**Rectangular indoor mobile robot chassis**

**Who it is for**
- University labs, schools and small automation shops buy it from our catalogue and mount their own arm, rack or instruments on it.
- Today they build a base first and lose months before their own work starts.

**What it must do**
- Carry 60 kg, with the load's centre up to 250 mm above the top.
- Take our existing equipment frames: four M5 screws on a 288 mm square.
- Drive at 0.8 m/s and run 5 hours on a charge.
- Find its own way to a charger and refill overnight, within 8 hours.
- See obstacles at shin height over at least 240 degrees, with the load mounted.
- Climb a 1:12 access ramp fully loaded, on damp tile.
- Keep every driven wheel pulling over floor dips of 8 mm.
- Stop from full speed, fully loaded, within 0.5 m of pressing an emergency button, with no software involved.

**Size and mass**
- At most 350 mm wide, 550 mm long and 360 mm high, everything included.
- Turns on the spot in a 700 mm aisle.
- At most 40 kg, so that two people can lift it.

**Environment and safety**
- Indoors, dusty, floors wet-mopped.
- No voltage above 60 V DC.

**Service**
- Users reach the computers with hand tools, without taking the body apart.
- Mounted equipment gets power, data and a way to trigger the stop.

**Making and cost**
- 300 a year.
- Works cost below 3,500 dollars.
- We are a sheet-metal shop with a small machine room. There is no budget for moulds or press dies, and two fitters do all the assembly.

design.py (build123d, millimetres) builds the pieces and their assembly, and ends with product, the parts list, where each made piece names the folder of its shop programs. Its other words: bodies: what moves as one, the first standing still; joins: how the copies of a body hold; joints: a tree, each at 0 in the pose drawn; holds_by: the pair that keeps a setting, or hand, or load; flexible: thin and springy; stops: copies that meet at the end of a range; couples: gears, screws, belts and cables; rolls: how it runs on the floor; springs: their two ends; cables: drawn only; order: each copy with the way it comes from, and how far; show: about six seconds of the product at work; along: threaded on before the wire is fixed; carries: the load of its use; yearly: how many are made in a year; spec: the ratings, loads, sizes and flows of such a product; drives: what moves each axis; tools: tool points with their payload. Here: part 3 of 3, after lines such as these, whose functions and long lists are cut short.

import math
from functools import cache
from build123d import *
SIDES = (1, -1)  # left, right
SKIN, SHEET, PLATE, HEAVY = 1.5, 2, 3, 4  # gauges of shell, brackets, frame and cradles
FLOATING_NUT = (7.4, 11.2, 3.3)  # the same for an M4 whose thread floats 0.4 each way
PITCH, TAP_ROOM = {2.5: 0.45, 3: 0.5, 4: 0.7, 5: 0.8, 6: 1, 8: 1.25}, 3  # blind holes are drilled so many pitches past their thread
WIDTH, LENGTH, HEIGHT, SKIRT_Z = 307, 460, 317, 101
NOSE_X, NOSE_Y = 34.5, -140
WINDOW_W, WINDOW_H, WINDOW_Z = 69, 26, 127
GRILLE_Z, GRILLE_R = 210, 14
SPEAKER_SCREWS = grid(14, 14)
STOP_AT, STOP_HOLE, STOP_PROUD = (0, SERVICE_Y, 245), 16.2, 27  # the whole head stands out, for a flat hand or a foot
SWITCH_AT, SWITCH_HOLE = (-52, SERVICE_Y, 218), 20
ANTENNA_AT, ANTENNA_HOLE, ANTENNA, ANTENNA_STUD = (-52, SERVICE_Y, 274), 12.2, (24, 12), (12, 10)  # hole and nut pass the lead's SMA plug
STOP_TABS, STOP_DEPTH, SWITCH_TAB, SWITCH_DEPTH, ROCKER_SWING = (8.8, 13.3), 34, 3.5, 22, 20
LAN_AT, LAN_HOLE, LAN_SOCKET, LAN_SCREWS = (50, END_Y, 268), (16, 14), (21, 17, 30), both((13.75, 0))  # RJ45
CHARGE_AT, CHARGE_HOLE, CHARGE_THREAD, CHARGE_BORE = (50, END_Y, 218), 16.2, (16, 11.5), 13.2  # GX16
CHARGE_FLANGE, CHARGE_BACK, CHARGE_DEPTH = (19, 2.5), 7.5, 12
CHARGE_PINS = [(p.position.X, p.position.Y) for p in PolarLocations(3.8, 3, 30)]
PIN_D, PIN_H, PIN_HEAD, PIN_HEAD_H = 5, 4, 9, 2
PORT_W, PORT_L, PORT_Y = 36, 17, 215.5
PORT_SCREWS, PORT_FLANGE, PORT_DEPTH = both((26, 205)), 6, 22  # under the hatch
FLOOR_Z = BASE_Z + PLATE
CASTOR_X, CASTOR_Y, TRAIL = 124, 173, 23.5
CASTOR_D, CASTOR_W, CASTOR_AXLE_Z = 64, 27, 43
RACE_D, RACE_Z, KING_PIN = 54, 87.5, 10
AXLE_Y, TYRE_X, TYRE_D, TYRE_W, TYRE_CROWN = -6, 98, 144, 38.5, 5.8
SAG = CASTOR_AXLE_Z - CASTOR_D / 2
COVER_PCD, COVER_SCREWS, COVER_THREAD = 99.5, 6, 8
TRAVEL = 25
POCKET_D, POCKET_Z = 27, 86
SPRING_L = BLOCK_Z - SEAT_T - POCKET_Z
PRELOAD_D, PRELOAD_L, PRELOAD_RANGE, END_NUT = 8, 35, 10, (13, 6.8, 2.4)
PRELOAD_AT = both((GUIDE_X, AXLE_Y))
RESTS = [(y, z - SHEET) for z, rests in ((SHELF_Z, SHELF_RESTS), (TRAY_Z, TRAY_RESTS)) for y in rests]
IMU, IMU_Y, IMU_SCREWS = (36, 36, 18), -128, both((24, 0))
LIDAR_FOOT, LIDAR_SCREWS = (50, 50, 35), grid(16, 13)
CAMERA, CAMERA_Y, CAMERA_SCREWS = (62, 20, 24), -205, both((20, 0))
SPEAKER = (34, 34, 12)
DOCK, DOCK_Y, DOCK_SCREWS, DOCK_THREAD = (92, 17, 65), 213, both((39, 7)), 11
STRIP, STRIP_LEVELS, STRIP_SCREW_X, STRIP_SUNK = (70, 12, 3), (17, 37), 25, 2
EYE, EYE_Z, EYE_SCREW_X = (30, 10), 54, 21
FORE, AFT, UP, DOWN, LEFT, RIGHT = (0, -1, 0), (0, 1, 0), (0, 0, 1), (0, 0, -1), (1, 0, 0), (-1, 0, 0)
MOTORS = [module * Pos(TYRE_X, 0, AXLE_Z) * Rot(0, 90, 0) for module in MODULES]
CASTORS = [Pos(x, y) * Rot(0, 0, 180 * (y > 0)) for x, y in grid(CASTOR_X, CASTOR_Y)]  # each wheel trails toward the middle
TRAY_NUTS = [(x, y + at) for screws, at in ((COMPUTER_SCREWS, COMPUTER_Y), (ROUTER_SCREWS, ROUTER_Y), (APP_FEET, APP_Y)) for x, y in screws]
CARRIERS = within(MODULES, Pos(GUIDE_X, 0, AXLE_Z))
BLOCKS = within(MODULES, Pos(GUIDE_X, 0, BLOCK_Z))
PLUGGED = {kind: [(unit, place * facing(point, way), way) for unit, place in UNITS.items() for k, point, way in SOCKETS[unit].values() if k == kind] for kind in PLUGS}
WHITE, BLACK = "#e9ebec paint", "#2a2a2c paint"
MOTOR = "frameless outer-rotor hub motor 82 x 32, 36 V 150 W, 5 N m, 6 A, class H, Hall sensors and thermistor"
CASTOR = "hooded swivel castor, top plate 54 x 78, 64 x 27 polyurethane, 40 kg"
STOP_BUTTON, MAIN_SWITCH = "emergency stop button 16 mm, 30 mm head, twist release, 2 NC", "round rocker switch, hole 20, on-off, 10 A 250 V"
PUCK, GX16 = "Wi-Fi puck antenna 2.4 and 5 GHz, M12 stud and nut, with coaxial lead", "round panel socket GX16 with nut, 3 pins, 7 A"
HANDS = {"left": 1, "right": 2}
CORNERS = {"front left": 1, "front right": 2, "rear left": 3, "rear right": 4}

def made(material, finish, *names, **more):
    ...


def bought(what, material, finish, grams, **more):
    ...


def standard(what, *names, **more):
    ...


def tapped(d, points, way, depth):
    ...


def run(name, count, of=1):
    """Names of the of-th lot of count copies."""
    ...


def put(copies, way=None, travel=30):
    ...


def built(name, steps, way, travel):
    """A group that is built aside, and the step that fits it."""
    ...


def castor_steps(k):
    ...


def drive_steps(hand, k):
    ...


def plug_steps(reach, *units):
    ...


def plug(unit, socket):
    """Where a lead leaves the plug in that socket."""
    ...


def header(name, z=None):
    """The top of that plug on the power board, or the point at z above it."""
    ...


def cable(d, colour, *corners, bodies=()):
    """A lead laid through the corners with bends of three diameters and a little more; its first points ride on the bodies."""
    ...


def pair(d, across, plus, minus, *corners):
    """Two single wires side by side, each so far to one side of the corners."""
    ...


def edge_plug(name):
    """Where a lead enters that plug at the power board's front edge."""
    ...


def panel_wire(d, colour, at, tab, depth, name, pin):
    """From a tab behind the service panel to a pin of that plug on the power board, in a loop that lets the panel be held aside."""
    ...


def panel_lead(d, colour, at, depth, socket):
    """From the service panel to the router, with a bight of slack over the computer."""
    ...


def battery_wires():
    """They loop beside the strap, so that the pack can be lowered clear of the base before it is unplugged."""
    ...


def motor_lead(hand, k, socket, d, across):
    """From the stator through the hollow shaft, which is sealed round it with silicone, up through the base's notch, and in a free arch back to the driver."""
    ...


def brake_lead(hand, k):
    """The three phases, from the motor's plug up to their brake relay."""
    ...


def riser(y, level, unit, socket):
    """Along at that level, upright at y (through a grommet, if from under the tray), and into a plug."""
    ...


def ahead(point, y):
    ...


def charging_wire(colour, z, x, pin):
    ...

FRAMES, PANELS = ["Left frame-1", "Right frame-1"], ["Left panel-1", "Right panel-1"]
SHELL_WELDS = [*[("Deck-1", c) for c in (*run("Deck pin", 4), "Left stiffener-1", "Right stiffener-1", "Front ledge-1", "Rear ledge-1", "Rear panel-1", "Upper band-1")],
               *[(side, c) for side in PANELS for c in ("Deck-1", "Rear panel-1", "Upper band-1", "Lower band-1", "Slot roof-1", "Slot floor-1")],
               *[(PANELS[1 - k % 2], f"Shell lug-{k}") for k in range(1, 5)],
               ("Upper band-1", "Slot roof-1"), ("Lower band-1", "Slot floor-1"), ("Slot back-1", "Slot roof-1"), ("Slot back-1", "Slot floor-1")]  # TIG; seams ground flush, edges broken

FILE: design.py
CLINCHED = {"Base plate-1": run("Guard nut", 8) + run("Box nut", 4), "Tray-1": run("Tray nut", len(TRAY_NUTS)), "Hatch-1": run("Payload nut", 4), "Deck-1": run("Payload nut", 4, 2),
            "Rear panel-1": run("Service nut", 4), **{f"Cradle-{k}": run("Cradle nut", 4, k) for k in HANDS.values()}, **{frame: run("Rail nut", 6)[k::2] for k, frame in enumerate(FRAMES)}}
MOTOR_JOINS = [("Hub", "Tyre", "glue"), ("Hub", "Magnet ring", "glue"), ("Motor cover", "Encoder ring", "glue"), ("Hub", "Hub bearing outer", "press"), ("Motor cover", "Cover bearing outer", "press"),
               ("Motor shaft", "Cover bearing inner", "press"), ("Motor shaft", "Stator", "press")]
DRIVE_RUN, SWIVELS = 600, {"front": 0, "rear": 180}


def castors(swivels, rolled):
    return {**{f"{corner} swivel": swivels[corner.split()[0]] for corner in CORNERS}, **{f"{corner} roll": rolled[corner.split()[0]] * 360 / (math.pi * CASTOR_D) for corner in CORNERS}}


product = {
    "name": "Square mobile robot chassis",
    "yearly": 300,
    "pieces": {
        **made("mild steel S235", BLACK, "Base plate", "Left frame", "Right frame", "Rest", "Castor mount", "Strap post", "Cradle", "Wheel guard"),
        **made("steel DC01", BLACK, "Battery box", "Battery strap", "Shelf", "Tray", "Application bracket", "Lidar bracket", "Camera bracket"),
        **made("steel DC01", WHITE, "Left panel", "Right panel", "Rear panel", "Service panel", "Upper band", "Lower band", "Slot floor", "Slot roof", "Slot back", "Shell lug"),
        **made("mild steel S235", WHITE, "Deck", "Hatch", "Left stiffener", "Right stiffener", "Front ledge", "Rear ledge", "Deck pin"),
        **made("aluminium 6061-T6", BLACK, "Hub", "Motor cover"),
        **made("aluminium 6061-T6", "aluminium", "Carrier", "Top block", "Bush spacer"),
        **made("steel C45", "blackened steel", "Motor shaft"),
        **made("hardened shaft steel", "steel", "Guide"),
        **made("mild steel S235", "zinc steel", "Shaft clamp"),
        **made("spring steel", "steel", "Spring"),
        **made("acetal (POM)", "black plastic", "Stop sleeve", "Dock block"),
        **made("brass C360", "brass", "Spring seat"),
        **made("rubber NR", "black rubber", "Stop ring"),
        **made("foam", "dark grey foam", "Battery pad"),
        **made("acrylic", "#232428 plastic", "Window"),  # black sheet that passes infrared
        **made("brass C260", "nickel", "Charging strip"),
        **made("FR4", "green", "Power board"),
        "Castor plate": bought(CASTOR, "zinc", BLACK, 150),
        "Castor fork": bought(CASTOR, "pa6-gf30", "#2a2a2c plastic", 90),
        "Castor wheel": bought(CASTOR, "polyurethane", "#38383a rubber", 85),
        "Tyre": bought("solid rubber tyre 144 x 38.5 for a 106 rim", "rubber", "#303032 rubber", 290),
        "Stator": bought(MOTOR, "laminated silicon steel", "steel", 570),
        "Winding": bought(MOTOR, "copper", "copper", 250),
        "Hall board": bought(MOTOR, "glass-epoxy board", "green", 5),
        "Magnet ring": bought(MOTOR, "steel ring with neodymium magnets", "nickel", 320),
        "Encoder ring": bought("magnetic encoder ring 46 x 42, 1024 lines", "bonded ferrite", "dark grey", 5),
        **standard("BEARING 6901", "Hub bearing outer", "Hub bearing inner"),
        **standard("BEARING 6003", "Cover bearing outer", "Cover bearing inner"),
        "Bush": bought("linear ball bush 12 x 21 x 30, standard, 410 N", "bearing steel", "ground steel", 32),
        "Battery": bought("lithium-ion battery pack 10S4P 37 V 10 Ah, 20 A, with fuse, protection board and thermistor", "cells in a PVC sleeve", "#1f4fa0 plastic", 2200),
        "Motor driver": bought("dual hub servo driver 24-48 V, 2 x 15 A, CAN, with enable input and command watchdog", "aluminium", "dark grey paint", 420),
        "Computer": bought("fanless industrial computer 12 V 18 W, 8 GB, 32 GB SSD, CAN", "aluminium", "black paint", 850),
        "Router": bought("industrial Wi-Fi router 12 V 3 W, four ports", "steel", "dark grey paint", 190),
        "Application board": bought("application single-board computer 12 V 6 W with audio amplifier", "glass-epoxy board", "green", 70),
        "Inertial unit": bought("six-axis inertial sensor, USB 5 V 0.3 W", "aluminium", "aluminium", 45),
        "Lidar": bought("single-line lidar sensor 270 degrees 25 m, 905 nm, 12 V 3 W", "pc", "#222224 plastic", 150, threads=tapped(3, [(x, y, 0) for x, y in LIDAR_SCREWS], UP, 6)),
        "Depth camera": bought("depth camera, USB 5 V 2 W", "aluminium", "black paint", 45, threads=tapped(3, [(x, 0, z) for x, z in CAMERA_SCREWS], FORE, 6)),
        "Infrared receiver": bought("infrared docking receiver 5 V 0.1 W", "pc", "#401418 plastic", 9),
        "Speaker": bought("loudspeaker 34 x 34 x 12, 8 ohm, 2 W", "steel", "black paint", 16, threads=tapped(2.5, [(x, y, 0) for x, y in SPEAKER_SCREWS], UP, 4)),
        "Payload socket": bought("keyed panel socket, 6 ways, 5 A, with two M3 inserts", "pa6", "black plastic", 18, threads=tapped(3, [(x, y - PORT_Y, 0) for x, y in PORT_SCREWS], DOWN, PORT_FLANGE)),
        "Blanking plug": bought("sealing plug for the 6-way panel socket, two ways linked", "pa6", "black plastic", 5),
        "Network socket": bought("RJ45 panel socket with two M3 inserts, on a patch lead", "pvc", "black plastic", 14, threads=tapped(3, [(x, y, 0) for x, y in LAN_SCREWS], DOWN, PORT_FLANGE)),
        "Charge socket": bought(GX16, "zinc alloy, nickel plated", "nickel", 12, threads=[{"male": True, "d": CHARGE_THREAD[0], "pitch": 1, "from": [0, 0, 0], "to": [0, 0, CHARGE_THREAD[1]]}]),
        "Charge nut": bought(GX16, "brass, nickel plated", "nickel", 1.4, threads=[{"male": False, "d": CHARGE_THREAD[0], "pitch": 1, "from": [0, 0, 0], "to": [0, 0, 2]}]),
        "Antenna": bought(PUCK, "abs", "black plastic", 12, threads=[{"male": True, "d": ANTENNA_STUD[0], "pitch": 1, "from": [0, 0, -ANTENNA_STUD[1]], "to": [0, 0, 0]}]),
        "Antenna nut": bought(PUCK, "brass, nickel plated", "nickel", 4, threads=[{"male": False, "d": ANTENNA_STUD[0], "pitch": 1, "from": [0, 0, 0], "to": [0, 0, 4]}]),
        "Battery plug": bought("polarised right-angle two-pole battery plug, 30 A", "pa6", "yellow plastic", 6),
        "Rail nut": bought("floating self-clinching nut M4", "steel", "zinc steel", 2, threads=tapped(4, [(0, 0, FLOATING_NUT[2])], DOWN, FLOATING_NUT[2] + 0.9)),
        "Lug spacer": bought("round spacer M4 x 8, bore 4.3, outside 8, nylon", "pa6", "white plastic", 0.3),
        "Strip spacer": bought("aluminium round spacer M3 x 15, plain, outside 6", "aluminium", "aluminium", 0.8),
        "Edge trim": bought("clip-on edge trim for 3 mm sheet, cut 16 long", "pvc", "black plastic", 0.5),
        "Tie mount": bought("self-adhesive stand-off mount with cable tie", "pa6", "white plastic", 0.6),
        "Power plug": bought("keyed two-pole cable plug, 30 A", "pa6", "yellow plastic", 3.5),
        "Motor plug": bought("keyed three-pole cable plug, 30 A", "pa6", "black plastic", 3.5),
        "Signal plug": bought("keyed ten-way cable plug, 1 A", "pa6", "white plastic", 1.5),
        "CAN plug": bought("keyed six-way cable plug, 1 A", "pa6", "green plastic", 1.2),
        "Supply plug": bought("keyed two-way cable plug, 5 A", "pa6", "red plastic", 1.2),
        "USB plug": bought("USB-A cable plug", "pvc", "black plastic", 3),
        "Speaker plug": bought("keyed two-way cable plug, 2 A", "pa6", "white plastic", 0.4),
        "Antenna plug": bought("RP-SMA coaxial cable plug", "brass", "brass", 3),
        "Network plug": bought("RJ45 cable plug", "pc", "grey plastic", 2),
        "Ring terminal": bought("insulated crimp ring terminal for M3, 1.5 mm2", "copper", "red plastic", 0.7),
        "Grommet": {"bought": "rubber grommet for a 25 mm hole, 25 x 19, 2 mm panel", "material": "rubber", "finish": "black rubber", "flexible": True},
        "Lug grommet": {"bought": "rubber grommet for a 12 mm hole, 12 x 8, 2 mm panel", "material": "rubber", "finish": "black rubber", "flexible": True},
        "Wire saddle": bought("snap-in wire saddle 22 x 29 for a 4.8 mm hole", "pa6", "white plastic", 1.3),
        "Stop body": bought(STOP_BUTTON, "pa6", "yellow plastic", 5, threads=[{"male": True, "d": 16, "pitch": 1, "from": [0, 0, -9.5], "to": [0, 0, -0.5]}]),
        "Stop head": bought(STOP_BUTTON, "pa6", "red plastic", 6),

        "Stop nut": bought(STOP_BUTTON, "pa6", "grey plastic", 1.5, threads=[{"male": False, "d": 16, "pitch": 1, "from": [0, 0, -6], "to": [0, 0, -2]}]),
        "Stop contacts": bought(STOP_BUTTON, "pa6", "grey plastic", 5),
        "Switch body": bought(MAIN_SWITCH, "pa6", "black plastic", 4.1),
        "Switch rocker": bought(MAIN_SWITCH, "pc", "black plastic", 1.6),
        # Every screw that goes into metal has a medium-strength locking patch.
        **standard("ISO7380 M2.5x6", "Speaker screw"),
        **standard("ISO7380 M3x5", "Strap screw"),
        **standard("ISO7380 M3x6", "Camera screw", "Lidar screw", "Board screw", "Driver screw", "Inertial screw", "Sensor foot screw", "Shelf screw", "Tray screw", "Unit screw", "Bracket screw",
                   "Service screw", "Network screw"),
        **standard("ISO7380 M3x8", "Receiver screw"),
        **standard("ISO7380 M4x8", "Guard screw", finish="blackened steel"),
        **standard("ISO7380 M4x12", "Dock screw", "Lug screw"),
        **standard("ISO7380 M5x8", "Box screw", finish="blackened steel"),
        **standard("ISO7380 M5x10", "Cradle screw", finish="blackened steel"),
        **standard("ISO7380 M6x12", "Block screw"),
        **standard("ISO4762 M5x20", "Clamp screw", "Guide head screw", finish="blackened steel"),
        **standard("ISO10642 M3x8", "Hatch screw", "Socket screw"),
        **standard("ISO10642 M4x10", "Shell screw"),
        **standard("ISO4762 M8x35", "Preload screw", finish="blackened steel"),  # threaded to the head
        **standard("ISO10642 M3x10", "Cover screw", finish="blackened steel"),
        **standard("ISO10642 M3x25", "Strip screw"),
        **standard("ISO10642 M5x12", "Guide foot screw", finish="blackened steel"),
        **standard("ISO10642 M6x16", "Castor bolt", finish="blackened steel"),
        **standard("ISO10511 M3", "Strip nut"),
        **standard("ISO7089 M3", "Strip washer"),
        **standard("ISO7040 M8", "End nut"),
        **standard("CLINCH M3", "Tray nut", "Service nut"),
        **standard("CLINCH M4", "Guard nut"),
        **standard("CLINCH M5", "Payload nut", "Box nut", "Cradle nut"),
        **standard("STANDOFF M3x10", "Standoff"),
    },
    "bodies": {
        "frame": ["Base plate-1"],
        **{f"{hand} carrier": [*[f"{name}-{k}" for name in ("Carrier", "Shaft clamp", "Motor shaft", "Stator", "Winding", "Hall board", "Hub bearing inner", "Cover bearing inner")],
                               *run("Clamp screw", 4, k), *run("Bush", 4, k), *run("Bush spacer", 2, k)] for hand, k in HANDS.items()},
        **{f"{hand} seat": [f"Spring seat-{k}"] for hand, k in HANDS.items()},
        **{f"{hand} screw": [f"Preload screw-{k}", f"End nut-{k}"] for hand, k in HANDS.items()},
        **{f"{hand} wheel": [*[f"{name}-{k}" for name in ("Hub", "Tyre", "Magnet ring", "Motor cover", "Encoder ring", "Hub bearing outer", "Cover bearing outer")],
                             *run("Cover screw", COVER_SCREWS, k)] for hand, k in HANDS.items()},
        **{f"{corner} fork": [f"Castor fork-{k}"] for corner, k in CORNERS.items()},
        **{f"{corner} castor": [f"Castor wheel-{k}"] for corner, k in CORNERS.items()},
        "stop head": ["Stop head-1"],
        "rocker": ["Switch rocker-1"],
    },
    "joins": [
        *[["Base plate-1", piece, "weld"] for piece in (*FRAMES, *run("Castor mount", 4), *run("Strap post", 2))],  # MIG stitch fillets
        *[[FRAMES[1 - k % 2], f"Castor mount-{k}", "weld"] for k in range(1, 5)],
        *[[frame, rest, "weld"] for k, frame in enumerate(FRAMES, 1) for rest in run("Rest", len(RESTS), k)],
        *[[a, b, "weld"] for a, b in SHELL_WELDS],
        *[[f"{a}-{k}", f"{b}-{k}", how] for a, b, how in MOTOR_JOINS for k in HANDS.values()],
        *[[f"Carrier-{k}", bush, "glue"] for k in HANDS.values() for bush in run("Bush", 4, k)],
        *[[f"Guide-{k}", ring, "press"] for k in range(1, 5) for ring in run("Stop ring", 2, k)],
        *[["Battery box-1" if k < 9 else "Battery strap-1", f"Battery pad-{k}", "glue"] for k in range(1, 11)],
        *[["Shelf-1" if k < 7 else "Application bracket-1", f"Standoff-{k}", "press"] for k in range(1, 11)],
        *[[sheet, nut, "press"] for sheet, nuts in CLINCHED.items() for nut in nuts],  # nuts and standoffs are clinched: the sheet flows into an undercut, which is left out
        *[["Base plate-1", trim, "clamp"] for trim in run("Edge trim", 2)], *[["Base plate-1", mount, "glue"] for mount in run("Tie mount", 4)],
        ["Battery-1", "Battery plug-1", "press"], ["Payload socket-1", "Blanking plug-1", "press"],  # all plugs are held by their contacts and a latch, which is left out
        *[[f"{unit}-1", f"{kind}-{k}", "press"] for kind, copies in PLUGGED.items() for k, (unit, _, _) in enumerate(copies, 1)],
        ["Lower band-1", "Window-1", "glue"], ["Service panel-1", "Switch body-1", "snap"], *[["Tray-1", saddle, "snap"] for saddle in run("Wire saddle", 2)],
    ],
    "joints": [
        *[{"name": f"{hand} suspension", "type": "slide", "on": "frame", "moves": f"{hand} carrier", "at": list(CARRIERS[k - 1].position), "axis": UP, "range": [0, TRAVEL]} for hand, k in HANDS.items()],
        *[{"name": f"{hand} drive", "type": "hinge", "on": f"{hand} carrier", "moves": f"{hand} wheel", "at": list((MOTORS[k - 1] * Pos(0, 0, TYRE_W / 2)).position), "axis": LEFT} for hand, k in HANDS.items()],
        *[{"name": f"{hand} adjuster", "type": "hinge", "on": "frame", "moves": f"{hand} screw", "at": list(BLOCKS[k - 1].position), "axis": UP, "range": [0, 360 * PRELOAD_RANGE / PITCH[PRELOAD_D]],
           "holds_by": [f"Preload screw-{k}", f"Spring seat-{k}"]} for hand, k in HANDS.items()],
        *[{"name": f"{hand} preload", "type": "slide", "on": "frame", "moves": f"{hand} seat", "at": list(BLOCKS[k - 1].position), "axis": DOWN, "range": [0, PRELOAD_RANGE]} for hand, k in HANDS.items()],
        *[{"name": f"{corner} swivel", "type": "hinge", "on": "frame", "moves": f"{corner} fork", "at": list((CASTORS[k - 1] * Pos(0, 0, RACE_Z)).position), "axis": UP} for corner, k in CORNERS.items()],
        *[{"name": f"{corner} roll", "type": "hinge", "on": f"{corner} fork", "moves": f"{corner} castor", "at": list((CASTORS[k - 1] * Pos(0, TRAIL, CASTOR_AXLE_Z)).position), "axis": LEFT} for corner, k in CORNERS.items()],
        {"name": "stop button", "type": "slide", "on": "frame", "moves": "stop head", "at": STOP_AT, "axis": FORE, "range": [0, 4]},
        {"name": "main switch", "type": "hinge", "on": "frame", "moves": "rocker", "at": SWITCH_AT, "axis": RIGHT, "range": [0, ROCKER_SWING]},
    ],
    "couples": [{"follows": f"{hand} preload", "drive": f"{hand} adjuster", "ratio": PITCH[PRELOAD_D] / 360, "between": [f"Spring seat-{k}", f"Preload screw-{k}"]} for hand, k in HANDS.items()],
    "stops": [*[{"joint": f"{hand} suspension", "at": at, "between": [f"Carrier-{k}", f"Stop ring-{4 * k - ring}"]} for hand, k in HANDS.items() for at, ring in ((0, 3), (TRAVEL, 2))],
              *[{"joint": f"{hand} preload", "at": at, "between": [f"Spring seat-{k}", f"{end}-{k}"]} for hand, k in HANDS.items() for at, end in ((0, "Top block"), (PRELOAD_RANGE, "End nut"))]],
    "springs": [{"copy": f"Spring-{k}", "from": [f"{hand} carrier", [*PRELOAD_AT[k - 1], POCKET_Z]], "to": [f"{hand} seat", [*PRELOAD_AT[k - 1], POCKET_Z + SPRING_L]]} for hand, k in HANDS.items()],
    "drives": [{"joint": f"{hand} drive", "by": [f"Stator-{k}", f"Magnet ring-{k}"], "rated": 5, "peak": 9, "speed": 640} for hand, k in HANDS.items()],  # gearless; 0.8 m/s
    "rolls": {"along": FORE, "wheels": [[f"{hand} drive", f"Tyre-{k}"] for hand, k in HANDS.items()]},
    # The rated load is bolted to the deck, its centre within 30 of the axle and at most 250 over the deck; the robot backs at 0.3 m/s at the most
    "tools": [{"on": "Deck-1", "at": [0, AXLE_Y, HEIGHT], "payload_kg": 60}],
    "carries": [{"on": ["Deck-1", "Hatch-1"], "newtons": 590}],
    # Rails, all from the power board:
    #   pack 37 V (30 to 42), 20 A fuse: through a precharge resistor, then the 20 A DC drive relay, to the motor driver, 8 A rated and 15 A peak for both motors
    #   pack 37 V, 5 A fuse, main switch: the 12 V converter and, behind a 2 A fuse, the payload socket
    #   12 V 5 A, of which 3.2 A are drawn: computer with camera and inertial unit 1.7 A, application board with speaker 0.7 A, router 0.25 A, lidar 0.25 A,
    #     stop loop with the relays' coils 0.15 A behind a fuse and a diode of its own, and the 5 V rail
    #   5 V and 3.3 V, 0.1 A: the board's controller, its CAN transceiver and the infrared receiver
    #   charge 42 V 3 A: strips and charge socket, each behind its own blocking diodes, and a 5 A fuse to the pack; both are dead until fed, and a flat pack charges
    # Each motor has a phase lead and a Hall, thermistor and encoder lead to its channel of the driver, which brakes and holds in service.
    # The stop loop runs through the payload socket, then through the button's two contacts. One feeds the drive relay's coil and, by the
    # driver's CAN lead, its enable input; the other holds two brake relays off, whose break contacts short each motor's phases. So a stop,
    # the main switch, a blown fuse or a dead pack cuts the drives and brakes them without any program: with full load in about 0.3 m,
    # and to a creep on a ramp. The controller watches both channels and the driver's supply, and won't start again after a welded contact.
    # The computers stay on, and the drives start again only on a new command.
    # Lidar, computer, application board and network socket meet at the router; camera and inertial unit are on the computer's USB;
    # computer, power board, driver and payload socket share the CAN bus, ended in computer and driver, with a TVS array at each of the board's plugs;
    # the application board drives the speaker. Leads end on the power board and on the switches in keyed plugs and receptacles, which are left out
    "cables": [
        *[motor_lead(hand, k, socket, d, across) for hand, k in HANDS.items() for socket, d, across in (("motor", 4.4, -1.9), ("encoder", 3.4, 2.3))],
        *[brake_lead(hand, k) for hand, k in HANDS.items()], *battery_wires(),
        *pair(3.6, 2.5, "red", "black", edge_plug("driver"), ahead(edge_plug("driver"), 79), ahead(plug("Motor driver", "power"), 79), plug("Motor driver", "power")),
        cable(3, "grey", header("driver CAN"), header("driver CAN", 181), (-55, 216, 181), ahead(plug("Motor driver", "CAN"), 216), plug("Motor driver", "CAN")),
        cable(3, "red", header("computer"), header("computer", 203), *riser(36, 203, "Computer", "power")),
        cable(3, "red", header("router"), header("router", 198), *riser(29, 198, "Router", "power")),
        cable(3, "red", header("application"), header("application", 207), *riser(34, 207, "Application board", "power")),
        cable(3, "grey", header("computer CAN"), header("computer CAN", 211), *riser(39.5, 211, "Computer", "CAN")),
        cable(3, "red", plug("Lidar", "power"), ahead(plug("Lidar", "power"), -132), (41, -100, 196), header("lidar", 196), header("lidar")),
        cable(4, "blue", plug("Lidar", "network"), ahead(plug("Lidar", "network"), -118), (40, -85, 207), *riser(29, 207, "Router", "lidar")),
        cable(3.4, "black", plug("Depth camera", "USB"), (66, CAMERA_Y - 10, WINDOW_Z), (66, -84, WINDOW_Z), (45, -70, 211), *riser(36, 211, "Computer", "camera")),
        cable(3, "black", plug("Inertial unit", "USB"), (0, IMU_Y + 8, 146), (35, -98, 146), (35, -78, 200), *riser(36, 200, "Computer", "inertial")),
        cable(4, "blue", plug("Router", "computer"), plug("Computer", "network")),
        cable(4, "blue", plug("Router", "application"), ahead(plug("Router", "application"), 38), ahead(plug("Application board", "network"), 38), plug("Application board", "network")),
        cable(2.4, "black", (0, NOSE_Y + SKIN + SPEAKER[2], GRILLE_Z), (0, -100, GRILLE_Z), ahead(plug("Application board", "speaker"), -100), plug("Application board", "speaker")),
        *[panel_wire(1.8, "yellow", STOP_AT, (block * STOP_TABS[0] / 2, side * STOP_TABS[1] / 2), STOP_DEPTH, "stop", 2 * block - side) for block in SIDES for side in SIDES],
        *[panel_wire(2.4, "red", SWITCH_AT, (0, side * SWITCH_TAB), SWITCH_DEPTH, "switch", -2 * side) for side in SIDES],
        *[panel_wire(2.4, colour, CHARGE_AT, (x, -y), CHARGE_DEPTH, "charge", pin) for (x, y), colour, pin in zip(CHARGE_PINS, ("black", "red"), (4, -4))],
        panel_lead(2.8, "black", ANTENNA_AT, ANTENNA_STUD[1], "antenna"), panel_lead(4, "blue", LAN_AT, LAN_SOCKET[2], "service"),
        cable(5, "black", ahead(header("payload", 297), PORT_Y - PORT_L / 2), header("payload", 297), header("payload")),
        cable(3, "grey", (-13, DOCK_Y - 4, FLOOR_Z + EYE_Z + 7), (-13, DOCK_Y - 4, 181), header("infrared", 181), header("infrared")),
        charging_wire("red", STRIP_LEVELS[1], 52, -4), charging_wire("black", STRIP_LEVELS[0], 57, 4),
    ],
    "order": [
        put("Base plate-1"), put(FRAMES, UP), put(run("Rest", len(RESTS), 1), RIGHT), put(run("Rest", len(RESTS), 2), LEFT),
        put(run("Castor mount", 4) + run("Strap post", 2), UP), put(CLINCHED["Base plate-1"], UP), put(run("Rail nut", 6), DOWN),
        put("Edge trim-1", LEFT), put("Edge trim-2", RIGHT), put(run("Lug spacer", 4), UP), put(run("Lug screw", 4), UP),
        *[step for k in CORNERS.values() for step in castor_steps(k)],
        *drive_steps("left", 1), *drive_steps("right", 2),
        *built("strap", [put("Battery strap-1"), put(run("Battery pad", 2, 5), DOWN)], UP, 60), put(run("Strap screw", 2), AFT), put(run("Strap screw", 2, 2), FORE),
        *built("battery", [put("Battery box-1"), put(run("Battery pad", 2), UP, 60), put("Battery pad-3", AFT), put("Battery pad-4", FORE),
                           put(run("Battery pad", 2, 3), RIGHT, 20), put(run("Battery pad", 2, 4), LEFT, 20), put("Battery-1", UP, 90), put("Battery plug-1", UP)], DOWN, 160), put(run("Box screw", 4), DOWN),
        put(["Motor driver-1", "Inertial unit-1"], UP, 220), put(run("Driver screw", 4) + run("Inertial screw", 2), UP),
        *built("camera", [put("Camera bracket-1"), put("Depth camera-1", FORE), put(run("Camera screw", 2), AFT)], UP, 50),
        *built("lidar", [put("Lidar bracket-1"), put("Lidar-1", UP), put(run("Lidar screw", 4), DOWN)], UP, 100), put(run("Sensor foot screw", 6), UP),
        *plug_steps(16, "Motor driver", "Inertial unit", "Depth camera", "Lidar"), put(run("Tie mount", 4), UP, 220),
        *built("shelf", [put("Shelf-1"), put(run("Standoff", 6), DOWN), put("Power board-1", UP), put(run("Board screw", 6), UP)], UP, 190), put(run("Shelf screw", 4), UP),
        *built("dock", [put("Dock block-1"), put(run("Strip spacer", 4), AFT), put(run("Charging strip", 2), AFT), put(run("Strip screw", 4), AFT), put(run("Strip washer", 4), FORE),
                        put(run("Ring terminal", 2), FORE), put(run("Strip nut", 4), FORE), put("Infrared receiver-1", FORE), put(run("Receiver screw", 2), FORE)], AFT, 40), put(run("Dock screw", 2), DOWN),
        *built("tray", [put("Tray-1"), put(CLINCHED["Tray-1"], DOWN), put(run("Grommet", 2), UP), put(run("Wire saddle", 2), DOWN), put(["Computer-1", "Router-1"], UP), put(run("Unit screw", 6), UP),
                        *built("application", [put("Application bracket-1"), put(run("Standoff", 10)[6:], DOWN), put("Application board-1", UP), put(run("Board screw", 10)[6:], UP)], UP, 40),
                        put(run("Bracket screw", 4), UP)], UP, 120), put(run("Tray screw", 4), UP),
        *built("shell", [put("Deck-1"), put(CLINCHED["Deck-1"], DOWN), put(run("Deck pin", 4), DOWN), put(["Left stiffener-1", "Right stiffener-1"], DOWN), put(["Front ledge-1", "Rear ledge-1"], DOWN),
                         *[step for k, way in ((1, LEFT), (2, RIGHT)) for step in built(f"side {k}", [put(PANELS[k - 1]), put([f"Shell lug-{k}", f"Shell lug-{k + 2}"], (-way[0], 0, 0))], way, 30)],
                         *built("rear", [put("Rear panel-1"), put(CLINCHED["Rear panel-1"], FORE)], AFT, 40), put("Upper band-1", FORE), put("Slot roof-1", DOWN, 60), put("Slot back-1", FORE, 220), put("Slot floor-1", FORE, 230), put("Lower band-1", FORE, 40),
                         put(run("Lug grommet", 4), DOWN), put("Window-1", AFT), put("Speaker-1", AFT), put(run("Speaker screw", 4), FORE),
                         {"put": ["Payload socket-1"], "path": [[0, 0, -7], [0, -60, 0]]}, put(run("Socket screw", 2), UP), put("Blanking plug-1", UP)], UP, 230),
        put(run("Shell screw", 6), UP),
        *built("service", [put("Service panel-1"), put("Antenna-1", AFT), put("Antenna nut-1", FORE), put("Charge socket-1", FORE), put("Charge nut-1", AFT), put("Network socket-1", FORE), put(run("Network screw", 2), AFT),
                           put(["Stop body-1", "Stop head-1"], AFT), put("Stop nut-1", FORE), put("Stop contacts-1", FORE), put(["Switch body-1", "Switch rocker-1"], AFT)], AFT, 60), put(run("Service screw", 4), AFT),
        *plug_steps(28, "Computer", "Router", "Application board"),
        *built("hatch", [put("Hatch-1"), put(CLINCHED["Hatch-1"], DOWN)], UP, 20), put(run("Hatch screw", 4), UP),
    ],
    "show": [
        {"move": {"left suspension": SAG, "right suspension": SAG, "main switch": ROCKER_SWING}, "seconds": 0.6},
        {"move": {"roll": 100, **castors(SWIVELS, {"front": 100, "rear": -100})}, "seconds": 1},
        {"move": {"roll": DRIVE_RUN, **castors(SWIVELS, {"front": DRIVE_RUN, "rear": -DRIVE_RUN})}, "seconds": 1.4},
        {"move": {"left suspension": TRAVEL, "right suspension": 3}, "seconds": 0.5},
        {"move": {"left suspension": SAG, "right suspension": SAG}, "seconds": 0.5},
        {"move": {"roll": 0, **castors({"front": 180, "rear": 360}, {"front": 2 * DRIVE_RUN, "rear": -2 * DRIVE_RUN})}, "seconds": 2},
    ],
    "spec": {"size": [WIDTH, LENGTH + SKIN + STOP_PROUD, HEIGHT + PIN_H], "grams": 32000, "volts": 37, "run_hours": 5},
}
